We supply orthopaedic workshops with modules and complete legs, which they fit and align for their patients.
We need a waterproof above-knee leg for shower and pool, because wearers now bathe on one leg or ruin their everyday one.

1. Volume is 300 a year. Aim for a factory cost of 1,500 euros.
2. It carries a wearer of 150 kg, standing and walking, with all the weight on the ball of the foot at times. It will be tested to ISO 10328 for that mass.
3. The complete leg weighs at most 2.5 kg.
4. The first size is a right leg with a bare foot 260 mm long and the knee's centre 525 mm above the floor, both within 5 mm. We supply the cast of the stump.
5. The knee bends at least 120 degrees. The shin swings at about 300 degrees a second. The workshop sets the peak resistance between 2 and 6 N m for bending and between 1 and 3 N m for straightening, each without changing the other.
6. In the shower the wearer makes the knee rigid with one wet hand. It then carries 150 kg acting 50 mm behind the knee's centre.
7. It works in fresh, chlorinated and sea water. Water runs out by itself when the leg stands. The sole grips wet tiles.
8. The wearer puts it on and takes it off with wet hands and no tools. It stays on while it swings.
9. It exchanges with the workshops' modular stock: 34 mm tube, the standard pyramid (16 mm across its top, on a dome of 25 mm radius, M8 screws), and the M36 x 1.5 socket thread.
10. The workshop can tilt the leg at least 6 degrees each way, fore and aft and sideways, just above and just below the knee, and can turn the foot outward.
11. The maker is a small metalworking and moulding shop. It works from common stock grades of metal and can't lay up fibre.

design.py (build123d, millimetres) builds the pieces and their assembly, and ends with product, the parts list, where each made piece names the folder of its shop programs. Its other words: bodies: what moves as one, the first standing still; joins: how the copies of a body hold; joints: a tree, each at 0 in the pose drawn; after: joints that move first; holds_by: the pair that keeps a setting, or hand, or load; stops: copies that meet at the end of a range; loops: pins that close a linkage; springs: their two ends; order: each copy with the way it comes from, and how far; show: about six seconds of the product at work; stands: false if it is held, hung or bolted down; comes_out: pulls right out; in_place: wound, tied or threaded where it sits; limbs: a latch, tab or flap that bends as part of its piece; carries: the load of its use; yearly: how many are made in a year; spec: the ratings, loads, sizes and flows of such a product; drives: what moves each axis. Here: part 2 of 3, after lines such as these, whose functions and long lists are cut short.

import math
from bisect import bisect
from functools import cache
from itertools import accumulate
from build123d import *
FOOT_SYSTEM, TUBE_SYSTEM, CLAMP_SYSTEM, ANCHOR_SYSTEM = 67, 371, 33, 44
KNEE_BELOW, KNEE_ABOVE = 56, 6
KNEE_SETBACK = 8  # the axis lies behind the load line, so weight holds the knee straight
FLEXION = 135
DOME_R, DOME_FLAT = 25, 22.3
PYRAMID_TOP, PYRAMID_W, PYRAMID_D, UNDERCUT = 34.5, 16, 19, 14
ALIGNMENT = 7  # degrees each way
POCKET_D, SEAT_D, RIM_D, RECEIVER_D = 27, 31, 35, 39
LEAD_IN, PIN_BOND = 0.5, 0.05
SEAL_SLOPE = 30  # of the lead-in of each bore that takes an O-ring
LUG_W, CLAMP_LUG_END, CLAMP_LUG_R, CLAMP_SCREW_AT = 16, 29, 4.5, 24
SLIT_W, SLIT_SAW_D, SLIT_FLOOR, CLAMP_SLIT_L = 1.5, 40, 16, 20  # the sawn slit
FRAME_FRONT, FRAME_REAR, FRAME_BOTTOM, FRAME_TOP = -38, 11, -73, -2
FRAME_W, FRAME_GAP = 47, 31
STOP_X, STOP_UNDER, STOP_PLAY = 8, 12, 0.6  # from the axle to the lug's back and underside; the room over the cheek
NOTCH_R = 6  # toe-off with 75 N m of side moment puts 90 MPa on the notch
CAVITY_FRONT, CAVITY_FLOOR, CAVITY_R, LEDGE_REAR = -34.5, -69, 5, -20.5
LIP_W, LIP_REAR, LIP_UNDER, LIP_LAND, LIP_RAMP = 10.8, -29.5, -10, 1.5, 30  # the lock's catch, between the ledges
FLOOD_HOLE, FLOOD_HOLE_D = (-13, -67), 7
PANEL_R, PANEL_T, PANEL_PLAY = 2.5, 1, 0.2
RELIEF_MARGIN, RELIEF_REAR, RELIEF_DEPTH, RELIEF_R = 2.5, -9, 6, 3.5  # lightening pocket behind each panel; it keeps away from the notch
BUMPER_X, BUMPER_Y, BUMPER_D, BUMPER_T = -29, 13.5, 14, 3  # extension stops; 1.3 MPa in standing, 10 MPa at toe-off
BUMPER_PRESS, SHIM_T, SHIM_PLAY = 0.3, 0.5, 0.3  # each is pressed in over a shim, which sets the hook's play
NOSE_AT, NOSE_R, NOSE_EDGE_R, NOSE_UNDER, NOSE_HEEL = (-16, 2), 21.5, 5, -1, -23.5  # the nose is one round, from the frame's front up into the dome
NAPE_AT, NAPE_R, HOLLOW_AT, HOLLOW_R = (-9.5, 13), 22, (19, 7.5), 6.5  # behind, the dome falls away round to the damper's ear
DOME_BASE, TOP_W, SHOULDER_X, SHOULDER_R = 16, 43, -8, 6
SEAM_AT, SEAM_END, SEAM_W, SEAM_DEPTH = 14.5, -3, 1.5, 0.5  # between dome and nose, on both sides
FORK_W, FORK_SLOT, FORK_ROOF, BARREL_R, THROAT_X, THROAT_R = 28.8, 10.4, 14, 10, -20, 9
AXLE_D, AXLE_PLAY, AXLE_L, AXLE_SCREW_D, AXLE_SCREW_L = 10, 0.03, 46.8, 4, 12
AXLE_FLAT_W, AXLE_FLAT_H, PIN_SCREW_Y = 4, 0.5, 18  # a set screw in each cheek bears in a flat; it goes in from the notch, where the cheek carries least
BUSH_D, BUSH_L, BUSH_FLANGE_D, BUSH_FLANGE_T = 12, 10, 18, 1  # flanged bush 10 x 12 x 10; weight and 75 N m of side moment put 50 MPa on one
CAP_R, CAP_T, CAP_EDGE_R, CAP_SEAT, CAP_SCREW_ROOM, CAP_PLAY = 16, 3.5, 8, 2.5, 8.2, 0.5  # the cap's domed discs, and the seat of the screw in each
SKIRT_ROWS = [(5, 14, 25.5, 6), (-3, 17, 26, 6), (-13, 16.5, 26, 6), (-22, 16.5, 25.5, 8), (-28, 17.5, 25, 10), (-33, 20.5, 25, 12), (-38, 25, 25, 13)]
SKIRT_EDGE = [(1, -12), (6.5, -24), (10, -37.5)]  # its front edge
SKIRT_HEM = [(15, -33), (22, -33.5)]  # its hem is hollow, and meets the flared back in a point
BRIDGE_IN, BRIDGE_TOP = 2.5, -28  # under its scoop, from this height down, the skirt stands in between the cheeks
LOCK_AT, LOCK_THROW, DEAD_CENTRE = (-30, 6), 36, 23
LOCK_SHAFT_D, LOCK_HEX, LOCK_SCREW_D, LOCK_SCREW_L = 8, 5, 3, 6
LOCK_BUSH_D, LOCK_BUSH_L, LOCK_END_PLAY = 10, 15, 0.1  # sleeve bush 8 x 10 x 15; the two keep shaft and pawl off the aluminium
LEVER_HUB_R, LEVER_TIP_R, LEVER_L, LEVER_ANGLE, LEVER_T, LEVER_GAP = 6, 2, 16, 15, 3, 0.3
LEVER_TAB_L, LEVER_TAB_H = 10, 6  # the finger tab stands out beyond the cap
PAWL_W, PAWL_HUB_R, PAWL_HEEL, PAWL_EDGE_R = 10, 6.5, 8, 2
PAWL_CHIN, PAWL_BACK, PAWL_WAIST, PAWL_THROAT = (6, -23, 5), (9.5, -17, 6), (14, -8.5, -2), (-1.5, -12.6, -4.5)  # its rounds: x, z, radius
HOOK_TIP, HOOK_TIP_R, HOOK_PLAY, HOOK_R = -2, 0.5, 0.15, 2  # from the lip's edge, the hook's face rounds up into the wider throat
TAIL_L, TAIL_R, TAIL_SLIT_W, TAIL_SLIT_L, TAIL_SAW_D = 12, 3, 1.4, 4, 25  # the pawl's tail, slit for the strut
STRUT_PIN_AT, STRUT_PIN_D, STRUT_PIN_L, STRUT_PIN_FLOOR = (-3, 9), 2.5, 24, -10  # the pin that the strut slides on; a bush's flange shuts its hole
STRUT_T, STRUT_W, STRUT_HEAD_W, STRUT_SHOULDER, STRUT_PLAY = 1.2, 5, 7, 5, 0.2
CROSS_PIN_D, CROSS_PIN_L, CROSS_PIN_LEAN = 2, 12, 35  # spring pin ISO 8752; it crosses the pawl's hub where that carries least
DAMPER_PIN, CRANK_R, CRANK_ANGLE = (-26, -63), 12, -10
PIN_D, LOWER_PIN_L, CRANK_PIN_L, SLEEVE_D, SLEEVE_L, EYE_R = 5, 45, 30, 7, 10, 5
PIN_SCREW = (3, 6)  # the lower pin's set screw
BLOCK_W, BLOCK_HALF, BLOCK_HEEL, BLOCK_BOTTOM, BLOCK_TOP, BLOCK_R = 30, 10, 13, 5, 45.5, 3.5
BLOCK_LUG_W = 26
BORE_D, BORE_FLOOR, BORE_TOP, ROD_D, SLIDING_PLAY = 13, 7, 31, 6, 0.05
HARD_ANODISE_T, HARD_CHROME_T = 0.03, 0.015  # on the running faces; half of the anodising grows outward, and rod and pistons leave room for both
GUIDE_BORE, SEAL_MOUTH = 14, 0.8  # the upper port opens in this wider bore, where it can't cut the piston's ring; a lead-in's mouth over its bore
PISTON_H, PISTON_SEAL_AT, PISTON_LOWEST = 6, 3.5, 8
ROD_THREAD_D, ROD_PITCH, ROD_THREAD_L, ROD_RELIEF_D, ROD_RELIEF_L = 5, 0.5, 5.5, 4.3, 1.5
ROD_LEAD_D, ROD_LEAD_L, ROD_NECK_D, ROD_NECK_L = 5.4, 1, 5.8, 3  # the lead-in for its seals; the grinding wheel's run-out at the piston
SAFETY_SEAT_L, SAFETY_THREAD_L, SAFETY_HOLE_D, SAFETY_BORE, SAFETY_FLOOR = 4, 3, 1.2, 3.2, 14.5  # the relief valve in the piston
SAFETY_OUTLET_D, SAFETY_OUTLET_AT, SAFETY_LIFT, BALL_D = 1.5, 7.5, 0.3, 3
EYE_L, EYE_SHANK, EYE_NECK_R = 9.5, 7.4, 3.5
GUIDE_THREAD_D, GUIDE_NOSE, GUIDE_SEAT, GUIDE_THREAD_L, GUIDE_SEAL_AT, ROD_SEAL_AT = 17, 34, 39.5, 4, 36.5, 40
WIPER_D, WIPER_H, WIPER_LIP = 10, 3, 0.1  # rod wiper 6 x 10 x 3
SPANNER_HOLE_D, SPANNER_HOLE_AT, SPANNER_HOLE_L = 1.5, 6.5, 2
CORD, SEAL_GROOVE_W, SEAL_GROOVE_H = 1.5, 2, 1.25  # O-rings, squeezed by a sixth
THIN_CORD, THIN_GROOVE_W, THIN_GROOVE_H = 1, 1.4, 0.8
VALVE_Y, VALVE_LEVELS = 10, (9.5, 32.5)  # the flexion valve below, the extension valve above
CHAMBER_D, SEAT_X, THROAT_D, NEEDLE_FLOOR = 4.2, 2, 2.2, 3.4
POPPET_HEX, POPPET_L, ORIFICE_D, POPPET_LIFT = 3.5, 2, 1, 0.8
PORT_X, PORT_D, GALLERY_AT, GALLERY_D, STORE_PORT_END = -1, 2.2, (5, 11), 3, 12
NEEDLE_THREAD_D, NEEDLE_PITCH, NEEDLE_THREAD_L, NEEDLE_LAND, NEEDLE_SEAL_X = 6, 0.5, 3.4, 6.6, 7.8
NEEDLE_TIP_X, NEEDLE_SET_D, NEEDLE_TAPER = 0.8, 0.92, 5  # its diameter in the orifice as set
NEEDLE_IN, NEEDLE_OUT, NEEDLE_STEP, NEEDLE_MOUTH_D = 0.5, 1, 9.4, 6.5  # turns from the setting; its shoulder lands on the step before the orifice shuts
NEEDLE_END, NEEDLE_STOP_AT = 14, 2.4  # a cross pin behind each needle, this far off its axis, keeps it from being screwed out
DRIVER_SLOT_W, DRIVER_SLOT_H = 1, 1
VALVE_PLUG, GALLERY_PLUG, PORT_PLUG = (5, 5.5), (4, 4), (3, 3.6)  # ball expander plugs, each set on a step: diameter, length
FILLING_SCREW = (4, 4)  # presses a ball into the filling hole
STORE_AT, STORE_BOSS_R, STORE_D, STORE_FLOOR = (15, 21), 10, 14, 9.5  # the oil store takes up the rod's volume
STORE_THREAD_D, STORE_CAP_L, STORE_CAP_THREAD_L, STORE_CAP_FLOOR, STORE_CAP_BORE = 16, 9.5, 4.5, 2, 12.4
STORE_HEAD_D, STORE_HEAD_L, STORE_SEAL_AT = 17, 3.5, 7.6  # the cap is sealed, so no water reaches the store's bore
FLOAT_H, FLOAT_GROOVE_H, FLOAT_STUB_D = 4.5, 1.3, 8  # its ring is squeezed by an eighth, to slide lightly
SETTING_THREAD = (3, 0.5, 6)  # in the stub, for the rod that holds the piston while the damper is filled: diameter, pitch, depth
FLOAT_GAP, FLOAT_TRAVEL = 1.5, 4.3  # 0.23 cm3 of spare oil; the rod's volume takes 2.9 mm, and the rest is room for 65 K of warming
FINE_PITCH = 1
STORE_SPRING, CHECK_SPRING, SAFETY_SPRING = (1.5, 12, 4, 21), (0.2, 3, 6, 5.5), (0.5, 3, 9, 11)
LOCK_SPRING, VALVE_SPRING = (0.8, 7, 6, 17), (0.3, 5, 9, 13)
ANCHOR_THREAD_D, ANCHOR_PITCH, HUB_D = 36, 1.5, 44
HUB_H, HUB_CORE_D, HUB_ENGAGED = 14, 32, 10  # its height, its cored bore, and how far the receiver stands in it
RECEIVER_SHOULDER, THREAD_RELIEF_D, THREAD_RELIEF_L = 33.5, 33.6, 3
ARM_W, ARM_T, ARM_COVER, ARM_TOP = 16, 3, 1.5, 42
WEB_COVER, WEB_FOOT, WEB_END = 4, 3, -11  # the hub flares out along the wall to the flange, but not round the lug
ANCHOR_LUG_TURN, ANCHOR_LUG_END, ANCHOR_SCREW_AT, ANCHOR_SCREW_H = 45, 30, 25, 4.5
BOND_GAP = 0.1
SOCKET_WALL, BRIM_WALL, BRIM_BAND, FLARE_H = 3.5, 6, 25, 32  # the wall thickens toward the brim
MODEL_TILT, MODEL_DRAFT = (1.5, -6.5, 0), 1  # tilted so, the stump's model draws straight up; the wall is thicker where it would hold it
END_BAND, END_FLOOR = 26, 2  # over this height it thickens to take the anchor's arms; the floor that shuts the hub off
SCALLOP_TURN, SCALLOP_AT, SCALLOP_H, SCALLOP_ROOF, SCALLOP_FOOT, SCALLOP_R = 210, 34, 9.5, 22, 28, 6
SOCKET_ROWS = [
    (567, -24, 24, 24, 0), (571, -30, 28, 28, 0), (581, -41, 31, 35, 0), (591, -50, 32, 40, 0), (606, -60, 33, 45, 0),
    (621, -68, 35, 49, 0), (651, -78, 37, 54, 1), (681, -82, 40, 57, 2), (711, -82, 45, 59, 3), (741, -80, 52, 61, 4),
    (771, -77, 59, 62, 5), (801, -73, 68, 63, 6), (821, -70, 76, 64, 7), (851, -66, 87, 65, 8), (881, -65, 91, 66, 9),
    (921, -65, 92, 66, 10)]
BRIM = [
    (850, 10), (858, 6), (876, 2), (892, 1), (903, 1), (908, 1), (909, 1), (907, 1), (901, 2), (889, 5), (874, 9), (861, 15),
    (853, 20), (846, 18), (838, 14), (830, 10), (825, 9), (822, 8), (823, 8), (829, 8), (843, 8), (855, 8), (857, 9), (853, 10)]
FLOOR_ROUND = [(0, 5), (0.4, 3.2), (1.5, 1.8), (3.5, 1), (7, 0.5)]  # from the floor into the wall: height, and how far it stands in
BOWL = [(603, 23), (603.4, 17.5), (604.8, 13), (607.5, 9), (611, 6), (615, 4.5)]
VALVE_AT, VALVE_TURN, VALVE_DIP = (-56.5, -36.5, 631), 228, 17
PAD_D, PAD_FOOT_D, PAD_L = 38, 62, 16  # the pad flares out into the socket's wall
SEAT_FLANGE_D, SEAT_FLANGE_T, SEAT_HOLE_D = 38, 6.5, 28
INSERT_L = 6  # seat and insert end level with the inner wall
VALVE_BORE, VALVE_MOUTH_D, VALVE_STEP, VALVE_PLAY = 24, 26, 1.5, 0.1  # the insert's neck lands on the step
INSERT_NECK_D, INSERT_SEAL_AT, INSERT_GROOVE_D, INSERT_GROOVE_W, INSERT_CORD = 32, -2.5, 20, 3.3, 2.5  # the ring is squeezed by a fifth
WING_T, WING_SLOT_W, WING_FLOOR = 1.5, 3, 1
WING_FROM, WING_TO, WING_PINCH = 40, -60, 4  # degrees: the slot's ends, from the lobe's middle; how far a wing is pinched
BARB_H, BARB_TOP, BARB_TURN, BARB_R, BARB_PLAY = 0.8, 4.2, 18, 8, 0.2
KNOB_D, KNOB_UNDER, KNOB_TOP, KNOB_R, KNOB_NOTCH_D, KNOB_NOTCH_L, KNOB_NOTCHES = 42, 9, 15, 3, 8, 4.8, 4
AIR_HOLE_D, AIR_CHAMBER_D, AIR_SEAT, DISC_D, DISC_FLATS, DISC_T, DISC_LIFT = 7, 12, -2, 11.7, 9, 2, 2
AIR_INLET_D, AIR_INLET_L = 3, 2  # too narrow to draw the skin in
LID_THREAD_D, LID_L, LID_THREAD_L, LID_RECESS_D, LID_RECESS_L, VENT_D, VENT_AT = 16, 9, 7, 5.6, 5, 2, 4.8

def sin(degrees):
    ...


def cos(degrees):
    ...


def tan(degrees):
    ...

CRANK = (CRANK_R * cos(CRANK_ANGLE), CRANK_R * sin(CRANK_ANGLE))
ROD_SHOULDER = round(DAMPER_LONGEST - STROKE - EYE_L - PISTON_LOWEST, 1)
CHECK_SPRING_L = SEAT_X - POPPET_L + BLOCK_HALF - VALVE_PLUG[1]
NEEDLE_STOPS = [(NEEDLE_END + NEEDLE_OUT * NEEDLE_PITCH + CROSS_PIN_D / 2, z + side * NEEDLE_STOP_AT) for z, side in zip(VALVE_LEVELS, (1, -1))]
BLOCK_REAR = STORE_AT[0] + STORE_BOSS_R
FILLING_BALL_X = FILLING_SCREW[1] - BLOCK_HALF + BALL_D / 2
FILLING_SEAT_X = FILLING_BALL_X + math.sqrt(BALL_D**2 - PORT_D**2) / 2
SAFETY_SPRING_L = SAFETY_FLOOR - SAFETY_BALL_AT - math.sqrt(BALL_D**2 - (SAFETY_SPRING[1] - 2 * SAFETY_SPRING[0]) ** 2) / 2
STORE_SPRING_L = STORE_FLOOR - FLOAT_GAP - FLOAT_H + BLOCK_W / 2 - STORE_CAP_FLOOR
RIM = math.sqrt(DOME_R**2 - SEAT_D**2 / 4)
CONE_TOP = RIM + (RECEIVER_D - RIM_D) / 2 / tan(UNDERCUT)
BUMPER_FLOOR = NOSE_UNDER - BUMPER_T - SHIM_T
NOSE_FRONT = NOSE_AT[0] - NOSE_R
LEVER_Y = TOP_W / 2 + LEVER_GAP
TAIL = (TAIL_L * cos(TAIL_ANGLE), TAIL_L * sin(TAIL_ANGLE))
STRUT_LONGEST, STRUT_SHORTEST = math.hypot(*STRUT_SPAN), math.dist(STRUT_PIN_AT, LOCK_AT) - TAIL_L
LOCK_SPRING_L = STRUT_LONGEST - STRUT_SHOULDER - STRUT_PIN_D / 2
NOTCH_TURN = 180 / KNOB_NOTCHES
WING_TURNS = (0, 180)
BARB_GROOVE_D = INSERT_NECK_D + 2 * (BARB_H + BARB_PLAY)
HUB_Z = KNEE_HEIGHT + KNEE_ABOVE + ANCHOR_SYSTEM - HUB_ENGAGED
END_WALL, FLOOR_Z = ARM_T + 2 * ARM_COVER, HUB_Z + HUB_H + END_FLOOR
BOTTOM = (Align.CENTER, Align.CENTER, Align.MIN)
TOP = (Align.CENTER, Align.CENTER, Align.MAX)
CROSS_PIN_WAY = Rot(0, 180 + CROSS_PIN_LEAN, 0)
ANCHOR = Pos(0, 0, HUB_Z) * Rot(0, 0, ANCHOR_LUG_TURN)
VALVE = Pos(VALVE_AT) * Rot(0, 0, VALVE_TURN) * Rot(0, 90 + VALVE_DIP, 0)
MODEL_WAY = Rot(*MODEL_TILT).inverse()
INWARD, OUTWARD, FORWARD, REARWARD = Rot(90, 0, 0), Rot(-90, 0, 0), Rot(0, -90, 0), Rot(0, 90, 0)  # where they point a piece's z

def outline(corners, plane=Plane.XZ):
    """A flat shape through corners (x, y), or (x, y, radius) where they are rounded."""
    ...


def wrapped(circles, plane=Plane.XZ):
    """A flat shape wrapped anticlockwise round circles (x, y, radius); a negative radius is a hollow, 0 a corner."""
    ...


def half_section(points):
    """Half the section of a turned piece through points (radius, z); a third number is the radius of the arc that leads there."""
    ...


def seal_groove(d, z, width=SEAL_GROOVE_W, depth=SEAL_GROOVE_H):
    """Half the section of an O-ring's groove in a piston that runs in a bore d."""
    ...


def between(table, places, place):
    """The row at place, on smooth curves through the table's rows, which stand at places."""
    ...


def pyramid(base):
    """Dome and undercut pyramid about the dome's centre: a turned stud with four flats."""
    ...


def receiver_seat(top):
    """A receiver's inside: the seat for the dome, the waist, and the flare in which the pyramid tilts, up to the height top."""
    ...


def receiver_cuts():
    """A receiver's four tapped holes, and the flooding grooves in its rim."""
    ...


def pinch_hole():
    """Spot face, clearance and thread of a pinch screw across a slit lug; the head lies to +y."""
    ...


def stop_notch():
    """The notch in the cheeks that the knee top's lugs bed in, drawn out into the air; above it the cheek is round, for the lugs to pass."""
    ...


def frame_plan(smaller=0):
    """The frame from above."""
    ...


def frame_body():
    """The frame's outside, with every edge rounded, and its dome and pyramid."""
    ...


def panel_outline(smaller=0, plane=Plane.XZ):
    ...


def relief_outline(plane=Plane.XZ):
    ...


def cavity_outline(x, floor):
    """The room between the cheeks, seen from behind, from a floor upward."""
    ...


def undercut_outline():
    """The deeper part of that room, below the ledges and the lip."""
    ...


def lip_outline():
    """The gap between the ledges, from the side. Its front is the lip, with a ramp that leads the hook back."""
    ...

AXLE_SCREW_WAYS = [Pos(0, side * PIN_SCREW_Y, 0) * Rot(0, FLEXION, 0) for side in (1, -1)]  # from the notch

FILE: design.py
def make_knee_frame():
    half = FRAME_W / 2
    with BuildPart() as frame:
        add(frame_body())
        extrude(stop_notch(), half, both=True, mode=Mode.SUBTRACT)
        extrude(cavity_outline(LEDGE_REAR, CAVITY_FLOOR), FRAME_W, dir=(1, 0, 0), mode=Mode.SUBTRACT)
        extrude(undercut_outline(), FRAME_W, dir=(1, 0, 0), mode=Mode.SUBTRACT)
        extrude(lip_outline(), LIP_W / 2, both=True, mode=Mode.SUBTRACT)
        with Locations((BUMPER_X, 0, FRAME_TOP)):
            Box(FRAME_W, FRAME_GAP, FRAME_REAR, align=(Align.MIN, Align.CENTER, Align.MIN), mode=Mode.SUBTRACT)
        for side in (1, -1):
            face = Plane.XZ.offset(side * half)
            extrude(panel_outline(plane=face), PANEL_T, dir=(0, side, 0), mode=Mode.SUBTRACT)
            extrude(relief_outline(face), RELIEF_DEPTH, dir=(0, side, 0), mode=Mode.SUBTRACT)
        with BuildSketch(Plane.XZ):
            for at, d in (((0, 0), AXLE_D), (DAMPER_PIN, PIN_D), (FLOOD_HOLE, FLOOD_HOLE_D)):
                with Locations(at):
                    Circle(d / 2)
        extrude(amount=half, both=True, mode=Mode.SUBTRACT)
        with Locations(*[(BUMPER_X, side * BUMPER_Y, BUMPER_FLOOR) for side in (1, -1)]):
            Cylinder(BUMPER_D / 2, NOSE_UNDER - BUMPER_FLOOR, align=BOTTOM, mode=Mode.SUBTRACT)
        with Locations(*AXLE_SCREW_WAYS):
            Cylinder(PIN_SCREW[0] / 2, STOP_UNDER, align=BOTTOM, mode=Mode.SUBTRACT)
        with Locations((DAMPER_PIN[0], PIN_SCREW_Y, DAMPER_PIN[1])):
            Cylinder(PIN_SCREW[0] / 2, DAMPER_PIN[1] - FRAME_BOTTOM, align=TOP, mode=Mode.SUBTRACT)
    return frame.part


def make_side_panel():
    with BuildPart() as panel:
        extrude(panel_outline(PANEL_PLAY, plane=Plane.XY), PANEL_T, dir=(0, 0, 1))
    return panel.part


def make_bumper():
    """Polyurethane of 95 Shore A."""
    with BuildPart() as bumper:
        Cylinder((BUMPER_D + BUMPER_PRESS) / 2, BUMPER_T, align=BOTTOM)
        chamfer(bumper.edges().sort_by(Axis.Z)[-1], LEAD_IN)
    return bumper.part


def shim_outline():
    with BuildSketch() as shim:
        Circle((BUMPER_D - SHIM_PLAY) / 2)
    return shim.sketch


def make_bumper_shim():
    """Laminated polyester, 1 thick in leaves of 0.05. It is peeled to suit each knee, until the hook has 0.1 to 0.15 of play;
    that takes up 0.5 either way in bumper, recess, nose, lip and hook."""
    with BuildPart() as shim:
        extrude(shim_outline(), SHIM_T)
    return shim.part


def top_outline():
    """The knee top from the side, but for its nose and dome: the barrel about the axle, the ear for the damper's pin, and the round nape."""
    front, top = NOSE_FRONT - 1, KNEE_ABOVE + PYRAMID_TOP + 1
    return wrapped([(front, NOSE_UNDER, 0), (THROAT_X, NOSE_UNDER - THROAT_R, -THROAT_R), (0, 0, BARREL_R), (*CRANK, EYE_R),
                    (*HOLLOW_AT, -HOLLOW_R), (*NAPE_AT, NAPE_R), (PYRAMID_D / 2 - KNEE_SETBACK + 1, top, 0), (front, top, 0)])


def nose_outline():
    """The nose's round, drawn out to the rear."""
    with BuildSketch(Plane.XZ) as nose, Locations((NOSE_AT[0] + NOSE_R, NOSE_AT[1])):
        SlotCenterToCenter(2 * NOSE_R, 2 * NOSE_R)
    return nose.sketch


def fork_side(y):
    """Where the knee top is cut back on one side, to turn between the frame's cheeks; it leaves the round lug of the flexion stop."""
    far = 3 * CRANK_R
    heel = NOSE_HEEL - (SHOULDER_X - NOSE_HEEL) * (far + NOSE_UNDER) / (STOP_UNDER - NOSE_UNDER)
    corners = [(heel, -far), (far, -far), (far, far), (STOP_X, far), (STOP_X, STOP_UNDER, NOTCH_R), (SHOULDER_X, STOP_UNDER, SHOULDER_R)]
    return outline(corners, Plane.XZ.offset(-y))


UPPER_DOME = Pos(-KNEE_SETBACK, 0, KNEE_ABOVE)


def make_knee_top():
    half = TOP_W / 2
    with BuildPart() as top:
        extrude(nose_outline(), half, both=True)
        fillet([edge for face in top.faces().filter_by(Axis.Y) for edge in face.edges()], NOSE_EDGE_R)
        split(bisect_by=Plane.XY.offset(DOME_BASE), keep=Keep.BOTTOM)
        add(UPPER_DOME * pyramid(DOME_BASE - KNEE_ABOVE))
        extrude(top_outline(), half, both=True, mode=Mode.INTERSECT)
        for side in (1, -1):
            extrude(fork_side(side * FORK_W / 2), half, dir=(0, side, 0), mode=Mode.SUBTRACT)
            with BuildSketch(Plane.XZ.offset(side * half)):
                SlotCenterPoint(((NOSE_FRONT + SEAM_END) / 2, SEAM_AT), (SEAM_END, SEAM_AT), SEAM_W)
            extrude(amount=SEAM_DEPTH, dir=(0, side, 0), mode=Mode.SUBTRACT)
        with Locations((0, 0, FORK_ROOF)):
            Box(-3 * NOSE_FRONT, FORK_SLOT, 3 * FORK_ROOF, align=TOP, mode=Mode.SUBTRACT)
        with BuildSketch(Plane.XZ):
            for at, d in (((0, 0), BUSH_D), (CRANK, PIN_D + PIN_BOND), (LOCK_AT, LOCK_BUSH_D)):
                with Locations(at):
                    Circle(d / 2)
        extrude(amount=half, both=True, mode=Mode.SUBTRACT)
        with Locations(Pos(STRUT_PIN_AT[0], STRUT_PIN_FLOOR, STRUT_PIN_AT[1]) * OUTWARD):
            Cylinder((STRUT_PIN_D + PIN_BOND) / 2, FORK_W, align=BOTTOM, mode=Mode.SUBTRACT)
    return top.part


def tapped_hole(d, pitch, depth):
    """A blind tapped hole from z = 0 downward, with the tap drill's run-out."""
    with BuildPart() as hole:
        Cylinder(d / 2, depth, align=TOP)
        Cylinder((d - pitch) / 2, depth + 2 * pitch, align=TOP)
    return hole.part


def axle_outside():
    r, end = (AXLE_D - AXLE_PLAY) / 2, AXLE_L / 2
    return [(r - LEAD_IN, end), (r, end - 1), (r, 1 - end), (r - LEAD_IN, -end)]


def make_axle():
    with BuildPart() as axle:
        revolve(half_section([(0, AXLE_L / 2), *axle_outside(), (0, -AXLE_L / 2)]), Axis.Z)
        for turn in (0, 180):
            add(Rot(turn, 0, 0) * Pos(0, 0, AXLE_L / 2) * tapped_hole(AXLE_SCREW_D, 0.7, AXLE_SCREW_L - 1), mode=Mode.SUBTRACT)
        with Locations(*[(AXLE_D - AXLE_FLAT_H, 0, side * PIN_SCREW_Y) for side in (1, -1)]):
            Box(AXLE_D, AXLE_D, AXLE_FLAT_W, mode=Mode.SUBTRACT)
    return axle.part


def skirt_section(z, rear, half, r):
    return outline([(-CAP_T, -half), (rear, -half, r), (rear, half, r), (-CAP_T, half)], Plane.XY.offset(z))


def skirt_outline():
    """The skirt from the side, drawn out to the rear."""
    top, rear = SKIRT_ROWS[0][0] + 1, SKIRT_HEM[-1][0]
    with BuildSketch(Plane.XZ) as skirt:
        with BuildLine():
            ThreePointArc(*SKIRT_EDGE)
            ThreePointArc(SKIRT_EDGE[-1], *SKIRT_HEM)
            Polyline(SKIRT_HEM[-1], (rear, top), (SKIRT_EDGE[0][0], top), SKIRT_EDGE[0])
        make_face()
    return skirt.sketch


def thigh_room():
    """The room that the knee top and the socket's receiver sweep until the knee is fully bent, however the socket is aligned"""
    dome, side = DOME_R + CAP_PLAY, RECEIVER_D / 2 + CAP_PLAY
    level = math.sqrt(dome**2 - (TOP_W / 2 + CAP_PLAY) ** 2)
    with BuildPart() as room:
        with Locations(UPPER_DOME):
            Sphere(dome)
            Cone(side, side + ANCHOR_SYSTEM * tan(ALIGNMENT), ANCHOR_SYSTEM, align=BOTTOM)
        with Locations((0, 0, KNEE_ABOVE + level)):
            Box(4 * CAP_R, 4 * CAP_R, 4 * CAP_R, align=TOP, mode=Mode.SUBTRACT)
            Box(4 * CAP_R, TOP_W + 2 * CAP_PLAY, 4 * CAP_R, align=TOP)
    return Rot(0, FLEXION, 0) * room.part


def make_shaping_cap():
    """A domed disc over each end of the axle, and a skirt that wraps round the back of the frame. It covers the flexion stop's pinch point,
    and is scooped out for the receiver of the bent knee."""
    half = FRAME_W / 2 + CAP_T
    with BuildPart() as cap:
        loft([skirt_section(*row) for row in SKIRT_ROWS])
        extrude(skirt_outline(), half, both=True, mode=Mode.INTERSECT)
        revolve(outline([(0, -half), (CAP_R, -half, CAP_EDGE_R), (CAP_R, half, CAP_EDGE_R), (0, half)], Plane.XY), Axis.Y)
        with BuildPart(mode=Mode.SUBTRACT):
            extrude(frame_plan(), FRAME_W, both=True)
            with Locations((FRAME_REAR, 0, BRIDGE_TOP)):
                Box(2 * BRIDGE_IN, FRAME_GAP - 2 * CAP_PLAY, FRAME_W, align=TOP, mode=Mode.SUBTRACT)
        add(thigh_room(), mode=Mode.SUBTRACT)
        with Locations(*[side * Pos(0, 0, half) for side in (INWARD, OUTWARD)]):
            CounterBoreHole(AXLE_SCREW_D / 2 + 0.25, CAP_SCREW_ROOM / 2, CAP_T - CAP_SEAT, 2 * CAP_T)
    return cap.part


# ---- Hand lock
# A sprung strut pushes on the pawl's tail with 16 to 20 N. It passes dead centre at 23 of the lever's 36 degrees, so the lever snaps to either end.
# Set to locked while the knee is bent, the hook rides down the lip's ramp, which turns it back 11 degrees, and drops in as the knee comes straight.
# Pawl and shaft carry the locked knee, and are hardened right through; the pawl's bore and the shaft's journal are ground afterwards.

def pawl_outline():
    """The hook bears straight below its shaft, so load doesn't open it. Toe and heel meet the fork's roof at the two ends of the throw."""
    roof, hook, r = FORK_ROOF - LOCK_AT[1], LIP_UNDER - LOCK_AT[1] - HOOK_PLAY, PAWL_EDGE_R
    heel = (roof - r - PAWL_HEEL * sin(LOCK_THROW)) / cos(LOCK_THROW)
    return wrapped([(HOOK_TIP + HOOK_TIP_R, hook - HOOK_TIP_R, HOOK_TIP_R), PAWL_CHIN, PAWL_BACK, PAWL_WAIST, (*TAIL, TAIL_R), (PAWL_HEEL, heel, r),
                    (-r, roof - r, r), (0, 0, PAWL_HUB_R), PAWL_THROAT, (LIP_REAR - LOCK_AT[0], hook + HOOK_R, -HOOK_R)])


def tail_saw(back=0):
    """The centre of the saw that slits the tail, at its full depth or drawn back."""
    out = TAIL_SAW_D / 2 - TAIL_SLIT_L + back
    return TAIL[0] + out, TAIL[1]


def make_pawl():
    with BuildPart() as pawl:
        extrude(pawl_outline(), PAWL_W / 2, both=True)
        with Locations(OUTWARD):
            Hole(LOCK_SHAFT_D / 2)
        with Locations(CROSS_PIN_WAY):
            Hole(CROSS_PIN_D / 2)
        with Locations(Pos(TAIL[0], 0, TAIL[1]) * OUTWARD):
            Hole((STRUT_PIN_D + PIN_BOND) / 2)
        with BuildSketch(Plane.XZ), Locations(tail_saw()):
            Circle(TAIL_SAW_D / 2)
        extrude(amount=TAIL_SLIT_W / 2, both=True, mode=Mode.SUBTRACT)
    return pawl.part


def strut_outline():
    """An eye for the tail's pin, two shoulders for the spring, and a stem with a slot for the fixed pin."""
    with BuildSketch() as strut:
        end = STRUT_LONGEST + STRUT_PLAY
        with Locations((end / 2, 0)):
            SlotCenterToCenter(end, STRUT_W)
        with Locations((STRUT_SHOULDER, 0)):
            Rectangle(STRUT_SHOULDER / 2, STRUT_HEAD_W, align=(Align.MAX, Align.CENTER))
        Circle((STRUT_PIN_D + STRUT_PLAY) / 2, mode=Mode.SUBTRACT)
        with Locations(((STRUT_LONGEST + STRUT_SHORTEST) / 2, 0)):
            SlotCenterToCenter(STRUT_LONGEST - STRUT_SHORTEST + 2 * STRUT_PLAY, STRUT_PIN_D + STRUT_PLAY, mode=Mode.SUBTRACT)
    return strut.sketch


def make_lock_strut():
    with BuildPart() as strut:
        extrude(strut_outline(), STRUT_T)
    return strut.part


def make_lock_spring():
    return coil(LOCK_SPRING, LOCK_SPRING_L)


def lock_shaft_outside():
    r, top, end = (LOCK_SHAFT_D - AXLE_PLAY) / 2, LEVER_Y + LEVER_T - 0.2, 1 - TOP_W / 2
    return [(r - 0.3, top), (r, top - 0.3), (r, end + LEAD_IN), (r - LEAD_IN, end)]


def lock_hexagon(z, play=0):
    with BuildSketch(Plane.XY.offset(z)) as hexagon:
        RegularPolygon((LOCK_HEX - play) / 2, 6, major_radius=False)
    return hexagon.sketch


def make_lock_shaft():
    side = lock_shaft_outside()
    with BuildPart() as shaft:
        revolve(half_section([(0, side[0][1]), *side, (0, side[-1][1])]), Axis.Z)
        with BuildSketch(Plane.XY.offset(LEVER_Y)):
            Circle(LOCK_SHAFT_D)
            add(lock_hexagon(0, SLIDING_PLAY), mode=Mode.SUBTRACT)
        extrude(amount=LEVER_T, mode=Mode.SUBTRACT)
        add(Pos(0, 0, side[0][1]) * tapped_hole(LOCK_SCREW_D, 0.5, LOCK_SCREW_L + 1), mode=Mode.SUBTRACT)
        with Locations(OUTWARD * CROSS_PIN_WAY):
            Hole(CROSS_PIN_D / 2)
    return shaft.part


def lever_outline():
    return wrapped([(0, 0, LEVER_HUB_R), (LEVER_L * cos(LEVER_ANGLE), LEVER_L * sin(LEVER_ANGLE), LEVER_TIP_R)], Plane.XY)


def lever_step():
    """Where the lever is cut down to its own thickness: all but the finger tab."""
    with BuildSketch(Plane.XY.offset(LEVER_T)) as step, PolarLocations(LEVER_L + LEVER_TIP_R - LEVER_TAB_L, 1, LEVER_ANGLE):
        Rectangle(2 * LEVER_L, 2 * LEVER_L, align=(Align.MAX, Align.CENTER))
    return step.sketch


def make_lock_lever():
    with BuildPart() as lever:
        extrude(lever_outline(), LEVER_T + LEVER_TAB_H)
        chamfer(lever.faces().sort_by(Axis.Z)[-1].edges(), LEAD_IN)
        extrude(lever_step(), LEVER_TAB_H, mode=Mode.SUBTRACT)
        extrude(lock_hexagon(0), LEVER_T, mode=Mode.SUBTRACT)
    return lever.part

# ---- Hydraulic damper
# Each end of the bore has a port to a poppet. Oil that is pushed out seats the poppet, and must pass between its orifice and a
# tapered needle. Oil that is drawn in lifts the poppet with 0.6 bar. A gallery joins both valves to the oil store, whose spring
# gives 43 to 71 N: 1.5 bar and more after its ring's drag, so the bore stays full. The lower needle sets flexion alone and the upper one extension.
# As set, 0.12 mm2 are open: at 300 degrees a second that is 45 bar and 7 N m in flexion, and 3.5 N m in extension.
# One turn out leaves 1.7 N m in flexion. Half a turn in, the needle's shoulder lands on its step with 0.056 mm2 still open.
# A 2.5 mm screwdriver reaches both needles through the frame's open back: the upper with the knee straight, the lower with it bent 105 to 110 degrees.
# A ball in the piston lifts at 103 bar, so a fall gets 16 N m from the damper and puts no more than 1.5 kN on its pins and bushes.

def block_outline():
    with BuildSketch(Plane.XZ) as block:
        add(wrapped([(-BLOCK_HALF, BLOCK_BOTTOM, 0), (BLOCK_HEEL, BLOCK_BOTTOM, 0), (*STORE_AT, STORE_BOSS_R), (BLOCK_HALF, BLOCK_TOP, 0), (-BLOCK_HALF, BLOCK_TOP, 0)], Plane.XY))
        Circle(EYE_R)
        Rectangle(2 * EYE_R, BLOCK_BOTTOM, align=(Align.CENTER, Align.MIN))
        fillet([block.vertices().sort_by_distance((side * EYE_R, BLOCK_BOTTOM, 0))[0] for side in (1, -1)], BLOCK_R)
    return block.sketch


def lead_in(bore, mouth):
    """The cone that leads an O-ring into a bore, below z = 0."""
    with BuildPart() as cone:
        Cone(bore / 2, mouth / 2, (mouth - bore) / 2 / tan(SEAL_SLOPE), align=TOP)
    return cone.part


def valve_bores():
    """One valve's bores along x as (diameter, from, to): plug, poppet's chamber, throat, needle's seal, tap drill, thread and mouth."""
    plug, mouth = VALVE_PLUG[1] - BLOCK_HALF, NEEDLE_END + NEEDLE_OUT * NEEDLE_PITCH
    return [(VALVE_PLUG[0], -BLOCK_HALF, plug), (CHAMBER_D, plug, SEAT_X), (THROAT_D, SEAT_X, NEEDLE_FLOOR), (CHAMBER_D, NEEDLE_FLOOR, NEEDLE_STEP),
            (NEEDLE_THREAD_D - NEEDLE_PITCH, NEEDLE_STEP, mouth), (NEEDLE_THREAD_D, NEEDLE_STEP + 1.5 * NEEDLE_PITCH, mouth), (NEEDLE_MOUTH_D, mouth, BLOCK_REAR)]


def store_bores():
    """The store's bores as (diameter, depth): the piston's, tap drill, thread, and the seat of the cap's head."""
    thread = STORE_CAP_L + LEAD_IN
    return [(STORE_D, BLOCK_W / 2 + STORE_FLOOR), (STORE_THREAD_D - FINE_PITCH, thread + 1.5 * FINE_PITCH), (STORE_THREAD_D, thread), (STORE_HEAD_D, STORE_HEAD_L)]


def filling_bores():
    """The passage from the front through the gallery to the store, as (diameter, x of its end): passage, the ball's room, thread."""
    return [(PORT_D, STORE_PORT_END), (FILLING_SCREW[0] - 0.7, FILLING_SEAT_X), (FILLING_SCREW[0], FILLING_BALL_X - 0.2)]


def make_damper_cylinder():
    half = BLOCK_W / 2
    with BuildPart() as block:
        extrude(block_outline(), half, both=True)
        with Locations(*[(0, side * (BLOCK_LUG_W + BLOCK_W) / 2, BLOCK_BOTTOM) for side in (1, -1)]):
            Box(BLOCK_W, BLOCK_W, BLOCK_W, align=TOP, mode=Mode.SUBTRACT)
        with Locations(OUTWARD):
            Hole(SLEEVE_D / 2)
        with Locations((0, 0, BLOCK_TOP)):
            for d, floor in ((BORE_D, BORE_FLOOR), (GUIDE_BORE, BORE_TOP), (GUIDE_THREAD_D - FINE_PITCH, GUIDE_SEAT), (GUIDE_THREAD_D, GUIDE_SEAT + 1.5 * FINE_PITCH)):
                Hole(d / 2, BLOCK_TOP - floor)
        add(Pos(0, 0, BORE_TOP) * lead_in(BORE_D, GUIDE_BORE), mode=Mode.SUBTRACT)
        add(Pos(0, 0, GUIDE_SEAT) * lead_in(GUIDE_BORE, GUIDE_BORE + SEAL_MOUTH), mode=Mode.SUBTRACT)
        with Locations((*GALLERY_AT, BLOCK_TOP)):
            Hole(GALLERY_D / 2, BLOCK_TOP - VALVE_LEVELS[0])
            Hole(GALLERY_PLUG[0] / 2, GALLERY_PLUG[1])
        for z in VALVE_LEVELS:
            for d, start, end in valve_bores():
                with Locations(Pos(start, VALVE_Y, z) * REARWARD):
                    Cylinder(d / 2, end - start, align=BOTTOM, mode=Mode.SUBTRACT)
            add(Pos(NEEDLE_STEP, VALVE_Y, z) * REARWARD * lead_in(CHAMBER_D, CHAMBER_D + LEAD_IN), mode=Mode.SUBTRACT)
            with Locations(Pos(PORT_X, -half, z) * INWARD):
                Cylinder(PORT_D / 2, half + VALVE_Y, align=TOP, mode=Mode.SUBTRACT)
                Cylinder(PORT_PLUG[0] / 2, PORT_PLUG[1], align=TOP, mode=Mode.SUBTRACT)
        with Locations(*[Pos(x, half, z) * OUTWARD for x, z in NEEDLE_STOPS]):
            Cylinder(CROSS_PIN_D / 2, CROSS_PIN_L + 1, align=TOP, mode=Mode.SUBTRACT)
        store = Pos(STORE_AT[0], -half, STORE_AT[1]) * INWARD
        with Locations(store):
            for d, depth in store_bores():
                Cylinder(d / 2, depth, align=TOP, mode=Mode.SUBTRACT)
        add(store * lead_in(STORE_HEAD_D, STORE_HEAD_D + SEAL_MOUTH), mode=Mode.SUBTRACT)
        add(store * Pos(0, 0, -store_bores()[1][1]) * lead_in(STORE_D, STORE_D + SEAL_MOUTH), mode=Mode.SUBTRACT)
        with Locations(Pos(-BLOCK_HALF, VALVE_Y, STORE_AT[1]) * FORWARD):
            for d, end in filling_bores():
                Cylinder(d / 2, BLOCK_HALF + end, align=TOP, mode=Mode.SUBTRACT)
    return block.part


def rod_outside():
    """As ground, before the rod is chromed. The piston stays bare; both run in anodised bores."""
    r, top, piston = ROD_THREAD_D / 2, ROD_SHOULDER + ROD_THREAD_L, (BORE_D - HARD_ANODISE_T - SLIDING_PLAY) / 2
    rod = (ROD_D - HARD_ANODISE_T - AXLE_PLAY) / 2 - HARD_CHROME_T
    return [(r - 0.4, top), (r, top - 0.4), (r, ROD_SHOULDER), (ROD_LEAD_D / 2, ROD_SHOULDER), (rod, ROD_SHOULDER - ROD_LEAD_L), (rod, PISTON_H),
            (piston - LEAD_IN, PISTON_H), (piston, PISTON_H - LEAD_IN), (piston, 1), (piston - 1, 0)]


def safety_bores():
    """The relief valve's bores from the piston's face, as (diameter, depth): for ball and spring, tap drill, thread."""
    return [(SAFETY_BORE, SAFETY_FLOOR), (ROD_THREAD_D - ROD_PITCH, SAFETY_SEAT_L), (ROD_THREAD_D, SAFETY_SEAT_L - 1.5 * ROD_PITCH)]


def make_piston_rod():
    side = rod_outside()
    with BuildPart() as rod:
        revolve(half_section([(0, side[0][1]), *side, (0, 0)]), Axis.Z)
        revolve(seal_groove(BORE_D, PISTON_SEAL_AT), Axis.Z, mode=Mode.SUBTRACT)
        revolve(seal_groove(ROD_THREAD_D, ROD_SHOULDER + ROD_RELIEF_L / 2, ROD_RELIEF_L, (ROD_THREAD_D - ROD_RELIEF_D) / 2), Axis.Z, mode=Mode.SUBTRACT)
        revolve(seal_groove(ROD_D, PISTON_H + ROD_NECK_L / 2, ROD_NECK_L, (ROD_D - ROD_NECK_D) / 2), Axis.Z, mode=Mode.SUBTRACT)
        for d, depth in safety_bores():
            Cylinder(d / 2, depth, align=BOTTOM, mode=Mode.SUBTRACT)
        with Locations(Pos(0, 0, SAFETY_OUTLET_AT) * REARWARD):
            Hole(SAFETY_OUTLET_D / 2)
    return rod.part


def relief_seat_outside():
    return screwed_plug(ROD_THREAD_D, 0, SAFETY_SEAT_L, SAFETY_THREAD_L, ROD_PITCH)


def make_relief_seat():
    with BuildPart() as seat:
        revolve(half_section([(0, SAFETY_SEAT_L), *relief_seat_outside(), (0, 0)]), Axis.Z)
        Hole(SAFETY_HOLE_D / 2)
        with Locations((0, 0, SAFETY_SEAT_L)):
            Box(2 * ROD_THREAD_D, DRIVER_SLOT_W, DRIVER_SLOT_H, align=TOP, mode=Mode.SUBTRACT)
    return seat.part


def make_relief_spring():
    return coil(SAFETY_SPRING, SAFETY_SPRING_L)


def eye_outline():
    with BuildSketch(Plane.XZ) as eye:
        Circle(EYE_R)
        Rectangle(EYE_SHANK, EYE_L, align=(Align.CENTER, Align.MAX))
        fillet(eye.vertices().group_by(Axis.Y)[1], EYE_NECK_R)
    return eye.sketch


def make_rod_eye():
    with BuildPart() as eye:
        extrude(eye_outline(), SLEEVE_L / 2, both=True)
        with Locations(OUTWARD):
            Hole(SLEEVE_D / 2)
        Cylinder(ROD_THREAD_D / 2, EYE_L, align=TOP, mode=Mode.SUBTRACT)
    return eye.part


def screwed_plug(thread_d, seat, top, thread_l, pitch=FINE_PITCH):
    """The outside of a flush plug from its top down: thread, then a neck that lands on the step below the tap's run-out."""
    r, lead = thread_d / 2, 0.7 * pitch
    return [(r - lead, top), (r, top - lead), (r, top - thread_l + lead), (r - lead, top - thread_l), (r - lead, seat)]


def guide_outside():
    r = (GUIDE_BORE - SLIDING_PLAY) / 2
    return [*screwed_plug(GUIDE_THREAD_D, GUIDE_SEAT, BLOCK_TOP, GUIDE_THREAD_L), (r, GUIDE_SEAT), (r, GUIDE_NOSE + 0.3), (r - 0.3, GUIDE_NOSE)]


def make_rod_guide():
    with BuildPart() as guide:
        revolve(half_section([(ROD_D / 2, BLOCK_TOP), *guide_outside(), (ROD_D / 2, GUIDE_NOSE)]), Axis.Z)
        revolve(seal_groove(GUIDE_BORE, GUIDE_SEAL_AT), Axis.Z, mode=Mode.SUBTRACT)
        with Locations((0, 0, ROD_SEAL_AT)):
            Cylinder(ROD_D / 2 + SEAL_GROOVE_H, SEAL_GROOVE_W, mode=Mode.SUBTRACT)
        with Locations((0, 0, BLOCK_TOP)):
            Hole(WIPER_D / 2, WIPER_H)
            with PolarLocations(SPANNER_HOLE_AT, 2, 90):
                Hole(SPANNER_HOLE_D / 2, SPANNER_HOLE_L)
    return guide.part


def needle_outside():
    """From the tapered tip, which stands in the poppet's orifice, to the slotted end; z is the cylinder's x."""
    land, shoulder = (CHAMBER_D - SLIDING_PLAY) / 2, NEEDLE_STEP + NEEDLE_IN * NEEDLE_PITCH
    taper = [(NEEDLE_SET_D / 2 + (x - SEAT_X) * tan(NEEDLE_TAPER), x) for x in (NEEDLE_TIP_X, NEEDLE_LAND - 2)]
    head = screwed_plug(NEEDLE_THREAD_D, shoulder, NEEDLE_END, NEEDLE_THREAD_L, NEEDLE_PITCH)
    return [*taper, (land - 0.3, NEEDLE_LAND - 0.3), (land, NEEDLE_LAND), (land, shoulder), *head[::-1]]


def make_throttle_needle():
    with BuildPart() as needle:
        revolve(half_section([(0, NEEDLE_TIP_X), *needle_outside(), (0, NEEDLE_END)]), Axis.Z)
        revolve(seal_groove(CHAMBER_D, NEEDLE_SEAL_X, THIN_GROOVE_W, THIN_GROOVE_H), Axis.Z, mode=Mode.SUBTRACT)
        with Locations((0, 0, NEEDLE_END)):
            Box(2 * NEEDLE_THREAD_D, DRIVER_SLOT_W, DRIVER_SLOT_H, align=TOP, mode=Mode.SUBTRACT)
    return needle.part


def make_poppet():
    """Its corners guide it, and oil passes by its flats."""
    with BuildPart() as poppet:
        with BuildSketch():
            RegularPolygon(POPPET_HEX / 2, 6, major_radius=False)
        extrude(amount=POPPET_L)
        Hole(ORIFICE_D / 2)
    return poppet.part


def float_outside():
    """Its stub guides the spring, and meets the cap before the spring is solid. Its land and its bore are both anodised."""
    r, stub, top = (STORE_D - SLIDING_PLAY) / 2 - HARD_ANODISE_T, FLOAT_STUB_D / 2, FLOAT_H + STORE_SPRING_L - FLOAT_TRAVEL
    return [(stub - 0.3, top), (stub, top - 0.3), (stub, FLOAT_H), (r - 0.3, FLOAT_H), (r, FLOAT_H - 0.3), (r, LEAD_IN), (r - LEAD_IN, 0)]


def make_floating_piston():
    side = float_outside()
    with BuildPart() as piston:
        revolve(half_section([(0, side[0][1]), *side, (0, 0)]), Axis.Z)
        revolve(seal_groove(STORE_D, FLOAT_H / 2, depth=FLOAT_GROOVE_H), Axis.Z, mode=Mode.SUBTRACT)
        add(Pos(0, 0, side[0][1]) * tapped_hole(*SETTING_THREAD), mode=Mode.SUBTRACT)
    return piston.part


def store_cap_outside():
    """From its face down: the head, which lands on its seat, and the thread."""
    head, r, under = (STORE_HEAD_D - SLIDING_PLAY) / 2, STORE_THREAD_D / 2, STORE_CAP_L - STORE_HEAD_L
    return [(head - 0.3, STORE_CAP_L), (head, STORE_CAP_L - 0.3), (head, under), (r, under), (r, 0.7), (r - 0.7, 0)]


def make_store_cap():
    floor = STORE_CAP_L - STORE_CAP_FLOOR
    with BuildPart() as cap:
        revolve(half_section([(0, STORE_CAP_L), *store_cap_outside(), (STORE_CAP_BORE / 2, 0), (STORE_CAP_BORE / 2, floor), (0, floor)]), Axis.Z)
        relief = STORE_CAP_L - STORE_HEAD_L - STORE_CAP_THREAD_L
        revolve(seal_groove(STORE_THREAD_D, STORE_CAP_THREAD_L + relief / 2, relief, 0.7 * FINE_PITCH), Axis.Z, mode=Mode.SUBTRACT)
        revolve(seal_groove(STORE_HEAD_D, STORE_SEAL_AT, THIN_GROOVE_W, THIN_GROOVE_H), Axis.Z, mode=Mode.SUBTRACT)
        with Locations((0, 0, STORE_CAP_L)):
            Box(2 * STORE_THREAD_D, DRIVER_SLOT_W, DRIVER_SLOT_H, align=TOP, mode=Mode.SUBTRACT)
    return cap.part


def coil(sizes, length):
    """The room that a coil spring takes as fitted."""
    wire, outer, _, _ = sizes
    with BuildPart() as spring:
        Cylinder(outer / 2, length, align=BOTTOM)
        Hole(outer / 2 - wire)
    return spring.part


def make_store_spring():
    return coil(STORE_SPRING, STORE_SPRING_L)


def make_check_spring():
    return coil(CHECK_SPRING, CHECK_SPRING_L)


# ---- Socket, anchor and valve

STATIONS = range(len(BRIM))
# The wall's sections are level at first, and then take on the wave of the brim
LEVELS = [567, 571, 577, 585, 596, 607, 621, 637, 655, 675, 697, 720]
WAVY_LEVELS = [[LEVELS[-1] + (brim - BRIM_WALL / 2 - LEVELS[-1]) * share for brim, _ in BRIM] for share in (0.15, 0.3, 0.44, 0.56, 0.66, 0.74, 0.8, 0.86, 0.91, 0.96, 1)]


def socket_point(station, z):
    """The socket's outside at one of the brim's stations and a height; near the brim the wall flares out."""
    _, front, rear, half, shift = between(SOCKET_ROWS, [row[0] for row in SOCKET_ROWS], z)
    brim, flare = BRIM[station % len(BRIM)]
    out = flare * max(1 - (brim - z) / FLARE_H, 0) ** 2.5
    turn = 360 * station / len(BRIM)
    return Vector((front + rear) / 2 + ((rear - front) / 2 + out) * cos(turn), shift + (half + out) * sin(turn), z)


def socket_wall(station, z):
    """The outside, the way up along the wall and the way into it."""
    up = (socket_point(station, z + 0.5) - socket_point(station, z - 0.5)).normalized()
    around = socket_point(station + 1, z) - socket_point(station - 1, z)
    return socket_point(station, z), up, up.cross(around).normalized()


def wall_thickness(station, z):
    brim = max(1 - (BRIM[station][0] - BRIM_WALL / 2 - z) / BRIM_BAND, 0)
    end = min(max(1 - (z - HUB_Z - ARM_TOP) / END_BAND, 0), 1)
    return SOCKET_WALL + (BRIM_WALL - SOCKET_WALL) * sin(90 * brim) ** 2 + (END_WALL - SOCKET_WALL) * sin(90 * end) ** 2


def ring(points):
    return Wire([Edge.make_spline(points, periodic=True, parameters=list(range(len(points) + 1)))])


def under_wall(station, z, depth):
    """The point at a height that lies a depth under the socket's outside, and the level way on toward its middle."""
    point, _, inward = socket_wall(station, z)
    way = Vector(inward.X, inward.Y, 0)
    return point + way * depth / way.length**2, way.normalized()


def level_ring(z, depth, closer=0):
    """A level ring that lies a depth under the socket's outside, and closer still to its middle."""
    return ring([point + way * closer for point, way in (under_wall(k, z, depth) for k in STATIONS)])


@cache
def inner_rows():
    """The wall's inside from the lip down to the floor, with draft for the model: rows of points, each with the level way in."""
    walls = [[(*socket_wall(k, z), wall_thickness(k, z)) for k, z in zip(STATIONS, heights)] for heights in WAVY_LEVELS[::-1]]
    rows = [[(point + inward * depth, Vector(inward.X, inward.Y, 0).normalized()) for point, _, inward, depth in wall] for wall in walls]
    levels = [FLOOR_Z + rise for rise, _ in FLOOR_ROUND] + [z for z in LEVELS if z > FLOOR_Z + FLOOR_ROUND[-1][0]]
    rows += [[under_wall(k, z, wall_thickness(k, z)) for k in STATIONS] for z in levels[::-1]]
    for upper, row in zip(rows, rows[1:]):
        above = [point for point, _ in upper]
        for k, (point, way) in enumerate(row):
            across = Plane(MODEL_WAY).z_dir.cross(above[(k + 1) % len(above)] - above[k - 1]).normalized()
            held = (above[k] - point).dot(across) + (above[k].Z - point.Z) * tan(MODEL_DRAFT)
            row[k] = point + way * max(held, 0) / way.dot(across), way
    return rows


def inner_rings(gap=0):
    """The socket's inside, downward: the rings of its wall, and those of the round into its floor; gap sets them off from the laminate."""
    rows, count = inner_rows(), len(FLOOR_ROUND)
    closer = [0] * (len(rows) - count) + [inset for _, inset in FLOOR_ROUND[::-1]]
    rings = [ring([point + way * (inset + gap) + Vector(0, 0, gap) for point, way in row]) for row, inset in zip(rows, closer)]
    return rings[:1 - count], rings[-count:]


def outer_rings():
    return [ring([socket_point(k, z) for k, z in zip(STATIONS, heights)]) for heights in [*([z] * len(BRIM) for z in LEVELS), *WAVY_LEVELS]]


def lip_point(station, turn):
    """A point of the round lip; turn runs from 0 at the outside over the top to 180 at the inside."""
    point, up, inward = socket_wall(station, WAVY_LEVELS[-1][station])
    return point + (inward * (1 - cos(turn)) + up * sin(turn)) * BRIM_WALL / 2


def skinned(*lofts):
    """The solid within lofts that follow one another; its first and last ring are shut flat."""
    return Solid(Shell([Face(lofts[0][0]), *[Shell.make_loft(rings).face() for rings in lofts], Face(lofts[-1][-1])])).fix()


@cache
def socket_shell():
    """The cup: an outer loft up to the brim, a round lip, an inner loft, and the round into its floor."""
    outer, (inner, floor) = outer_rings(), inner_rings()
    lip = [ring([lip_point(k, turn) for k in STATIONS]) for turn in range(30, 180, 30)]
    return skinned(outer, [outer[-1], *lip, inner[0]], inner, floor)


def valve_pad():
    """The flared boss under the valve; its foot lies in the socket."""
    with BuildPart() as pad, Locations(VALVE):
        Cone(PAD_FOOT_D / 2, PAD_D / 2, PAD_L, align=TOP)
    return pad.part


@cache
def socket_blank():
    with BuildPart() as blank:
        add(socket_shell())
        add((valve_pad() - socket_shell()).solids().sort_by_distance(VALVE_AT)[0])
    return blank.part


def valve_hole():
    with BuildPart() as hole, Locations(VALVE):
        Cylinder(SEAT_HOLE_D / 2, 4 * INSERT_L)
    return hole.part


def scallop():
    """The room round the pinch lug and its screw."""
    with BuildPart() as room:
        revolve(outline([(0, -1), (SCALLOP_FOOT, -1), (SCALLOP_ROOF, SCALLOP_H, SCALLOP_R), (0, SCALLOP_H)]), Axis.Z)
    return Pos(SCALLOP_AT * cos(SCALLOP_TURN), SCALLOP_AT * sin(SCALLOP_TURN), HUB_Z) * room.part


def make_socket():
    """Pigmented acrylic resin over the model of the stump, with the anchor's arms laminated in."""
    with BuildPart() as socket:
        add(socket_blank())
        add(valve_hole(), mode=Mode.SUBTRACT)
        add(scallop(), mode=Mode.SUBTRACT)
        add(ANCHOR * anchor_blank(), mode=Mode.SUBTRACT)
    return socket.part


def arm_layer(depth):
    """What lies a depth inside the outer face of the arms, about the anchor: flat over the hub, then along the socket's wall."""
    heights = [HUB_Z + HUB_H - ARM_T + depth + rise for rise in range(0, ARM_TOP, 5)]
    return Solid.make_loft([ANCHOR.inverse() * level_ring(z, ARM_COVER + depth) for z in heights])


@cache
def anchor_blank():
    """Hub, flange, lug and arms, without the bore. The lug points to -x."""
    with BuildPart() as blank:
        for turn in (0, 90):
            with BuildSketch(Plane.XZ.rotated((0, 0, turn - ANCHOR_LUG_TURN))):
                SlotOverall(2 * ARM_TOP, ARM_W, rotation=90)
            extrude(amount=2 * HUB_D, both=True)
        add(arm_layer(0), mode=Mode.INTERSECT)
        add(arm_layer(ARM_T), mode=Mode.SUBTRACT)
        Cylinder(HUB_D / 2, HUB_H, align=BOTTOM)
        foot, rim = [Face(ANCHOR.inverse() * level_ring(HUB_Z + z, WEB_COVER)) for z in (WEB_FOOT, HUB_H - ARM_T)]
        extrude(rim, ARM_T, dir=(0, 0, 1))
        with BuildPart():
            loft([foot, rim])
            split(bisect_by=Plane.YZ.offset(WEB_END))
        with BuildSketch() as lug:
            Rectangle(ANCHOR_LUG_END, LUG_W, align=(Align.MAX, Align.CENTER))
            fillet(lug.vertices().group_by(Axis.X)[0], 1)
        extrude(amount=HUB_H)
    return blank.part


def anchor_casting():
    with BuildPart() as casting:
        add(anchor_blank())
        Hole(HUB_CORE_D / 2)
    return casting.part


def make_anchor():
    """Its arms are cast to the socket's shape, where a workshop bends flat ones"""
    with BuildPart() as anchor:
        add(anchor_casting())
        Hole(ANCHOR_THREAD_D / 2)
        Box(HUB_D, SLIT_W, HUB_H, align=(Align.MAX, Align.CENTER, Align.MIN), mode=Mode.SUBTRACT)
        add(Pos(-ANCHOR_SCREW_AT, 0, ANCHOR_SCREW_H) * pinch_hole(), mode=Mode.SUBTRACT)
    return anchor.part


def receiver_thread_end():
    r, relief = ANCHOR_THREAD_D / 2, RECEIVER_SHOULDER + THREAD_RELIEF_L
    return [(r - 1.2, ANCHOR_SYSTEM), (r, ANCHOR_SYSTEM - 1.2), (r, relief), (THREAD_RELIEF_D / 2, relief),
            (THREAD_RELIEF_D / 2, RECEIVER_SHOULDER), (RECEIVER_D / 2, RECEIVER_SHOULDER)]


def make_rotating_receiver():
    with BuildPart() as receiver:
        revolve(half_section([*receiver_seat(ANCHOR_SYSTEM), *receiver_thread_end(), (RECEIVER_D / 2, CONE_TOP), (RIM_D / 2, RIM)]), Axis.Z)
        add(receiver_cuts(), mode=Mode.SUBTRACT)
    return receiver.part


def filler_bowl():
    """The hollow that the stump's end rests in, drawn out above the rim."""
    rim, closer = BOWL[-1]
    return Solid.make_loft([level_ring(z, END_WALL, closer) for z, closer in [*BOWL, (rim + 4, closer)]])


def make_distal_filler():
    """Closed-cell foam, bonded into the socket's end: it bridges the gap between the stump and the anchor."""
    with BuildPart() as filler:
        wall, floor = inner_rings(BOND_GAP)
        add(skinned(wall[len(WAVY_LEVELS):], floor))
        split(bisect_by=Plane.XY.offset(BOWL[-1][0]), keep=Keep.BOTTOM)
        add(filler_bowl(), mode=Mode.SUBTRACT)
    return filler.part


def valve_seat_outside():
    r = SEAT_HOLE_D / 2 - BOND_GAP
    return [(r - LEAD_IN, -INSERT_L), (r, LEAD_IN - INSERT_L), (r, 0), (SEAT_FLANGE_D / 2, 0),
            (SEAT_FLANGE_D / 2, SEAT_FLANGE_T - LEAD_IN), (SEAT_FLANGE_D / 2 - LEAD_IN, SEAT_FLANGE_T)]


def valve_seat_inside():
    """From the mouth in: the lip, the step, and the lead-in to the O-ring's bore."""
    lip, bore, mouth = INSERT_NECK_D / 2 + BARB_PLAY, VALVE_BORE / 2, VALVE_MOUTH_D / 2
    return [(lip + LEAD_IN, SEAT_FLANGE_T), (lip, SEAT_FLANGE_T - LEAD_IN), (lip, VALVE_STEP), (mouth, VALVE_STEP),
            (bore, VALVE_STEP - (mouth - bore) / tan(SEAL_SLOPE)), (bore, -INSERT_L)]


def make_valve_seat():
    with BuildPart() as seat:
        revolve(half_section([*valve_seat_outside(), *valve_seat_inside()]), Axis.Z)
        with Locations((0, 0, VALVE_STEP)):
            Cylinder(BARB_GROOVE_D / 2, BARB_TOP + BARB_PLAY - VALVE_STEP, align=BOTTOM, mode=Mode.SUBTRACT)
    return seat.part


def insert_outside():
    """As it is turned, with the barb all round."""
    r, neck, knob = (VALVE_BORE - VALVE_PLAY) / 2, INSERT_NECK_D / 2, KNOB_D / 2
    barb = [(neck + BARB_H, VALVE_STEP + BARB_H / tan(SEAL_SLOPE)), (neck + BARB_H, BARB_TOP), (neck, BARB_TOP)]
    return [(r - LEAD_IN, -INSERT_L), (r, LEAD_IN - INSERT_L), (r, VALVE_STEP), (neck, VALVE_STEP), *barb, (neck, KNOB_UNDER),
            (knob - 1, KNOB_UNDER), (knob, KNOB_UNDER + 1), (knob, KNOB_TOP - KNOB_R), (knob - KNOB_R, KNOB_TOP, -KNOB_R)]


def knob_notches():
    """The centres of the notches' round ends."""
    r = KNOB_D / 2 - KNOB_NOTCH_L + KNOB_NOTCH_D / 2
    return [(r * cos(turn + NOTCH_TURN), r * sin(turn + NOTCH_TURN)) for turn in range(0, 360, 360 // KNOB_NOTCHES)]


def barbs_outline():
    """The neck from above, with what is left of the turned barb: a hump on each wing."""
    neck = (0, 0, INSERT_NECK_D / 2)
    out = INSERT_NECK_D / 2 + BARB_H + VALVE_PLAY - BARB_R
    first, second = [(out * cos(turn + BARB_TURN), out * sin(turn + BARB_TURN), BARB_R) for turn in WING_TURNS]
    return wrapped([first, neck, second, neck], Plane.XY)


def wing_slot(turn):
    """The middle line of the slot that frees a wing: in from one notch, and round to beyond the next."""
    r, start, end = INSERT_NECK_D / 2 - WING_T - WING_SLOT_W / 2, turn + WING_FROM, turn + WING_TO
    return [(radius * cos(angle), radius * sin(angle)) for radius, angle in ((KNOB_D / 2, start), (r, start), (r, turn), (r, end))]


def make_valve_insert():
    with BuildPart() as insert:
        revolve(half_section([(0, -INSERT_L), *insert_outside(), (0, KNOB_TOP)]), Axis.Z)
        revolve(seal_groove(VALVE_BORE, INSERT_SEAL_AT, INSERT_GROOVE_W, (VALVE_BORE - INSERT_GROOVE_D) / 2), Axis.Z, mode=Mode.SUBTRACT)
        with Locations((0, 0, KNOB_TOP)):
            Hole(AIR_INLET_D / 2)
            for d, depth in ((AIR_HOLE_D, KNOB_TOP + INSERT_L - AIR_INLET_L), (AIR_CHAMBER_D, KNOB_TOP - AIR_SEAT),
                             (LID_THREAD_D - FINE_PITCH, LID_L), (LID_THREAD_D, LID_L - 1.5 * FINE_PITCH)):
                Hole(d / 2, depth)
        with BuildSketch(Plane.XY.offset(KNOB_UNDER)), PolarLocations(KNOB_D / 2, KNOB_NOTCHES, NOTCH_TURN):
            SlotOverall(2 * KNOB_NOTCH_L, KNOB_NOTCH_D)
        extrude(amount=KNOB_TOP - KNOB_UNDER, mode=Mode.SUBTRACT)
        with BuildSketch(Plane.XY.offset(VALVE_STEP)):
            Circle(KNOB_D / 2)
            add(barbs_outline(), mode=Mode.SUBTRACT)
        extrude(amount=BARB_TOP - VALVE_STEP, mode=Mode.SUBTRACT)
        with BuildSketch(Plane.XY.offset(WING_FLOOR)):
            for mouth, *arc in map(wing_slot, WING_TURNS):
                SlotArc(Edge.make_three_point_arc(*arc), WING_SLOT_W)
                SlotArc(Edge.make_line(mouth, arc[0]), WING_SLOT_W)
        extrude(amount=KNOB_TOP - WING_FLOOR, mode=Mode.SUBTRACT)
    return insert.part
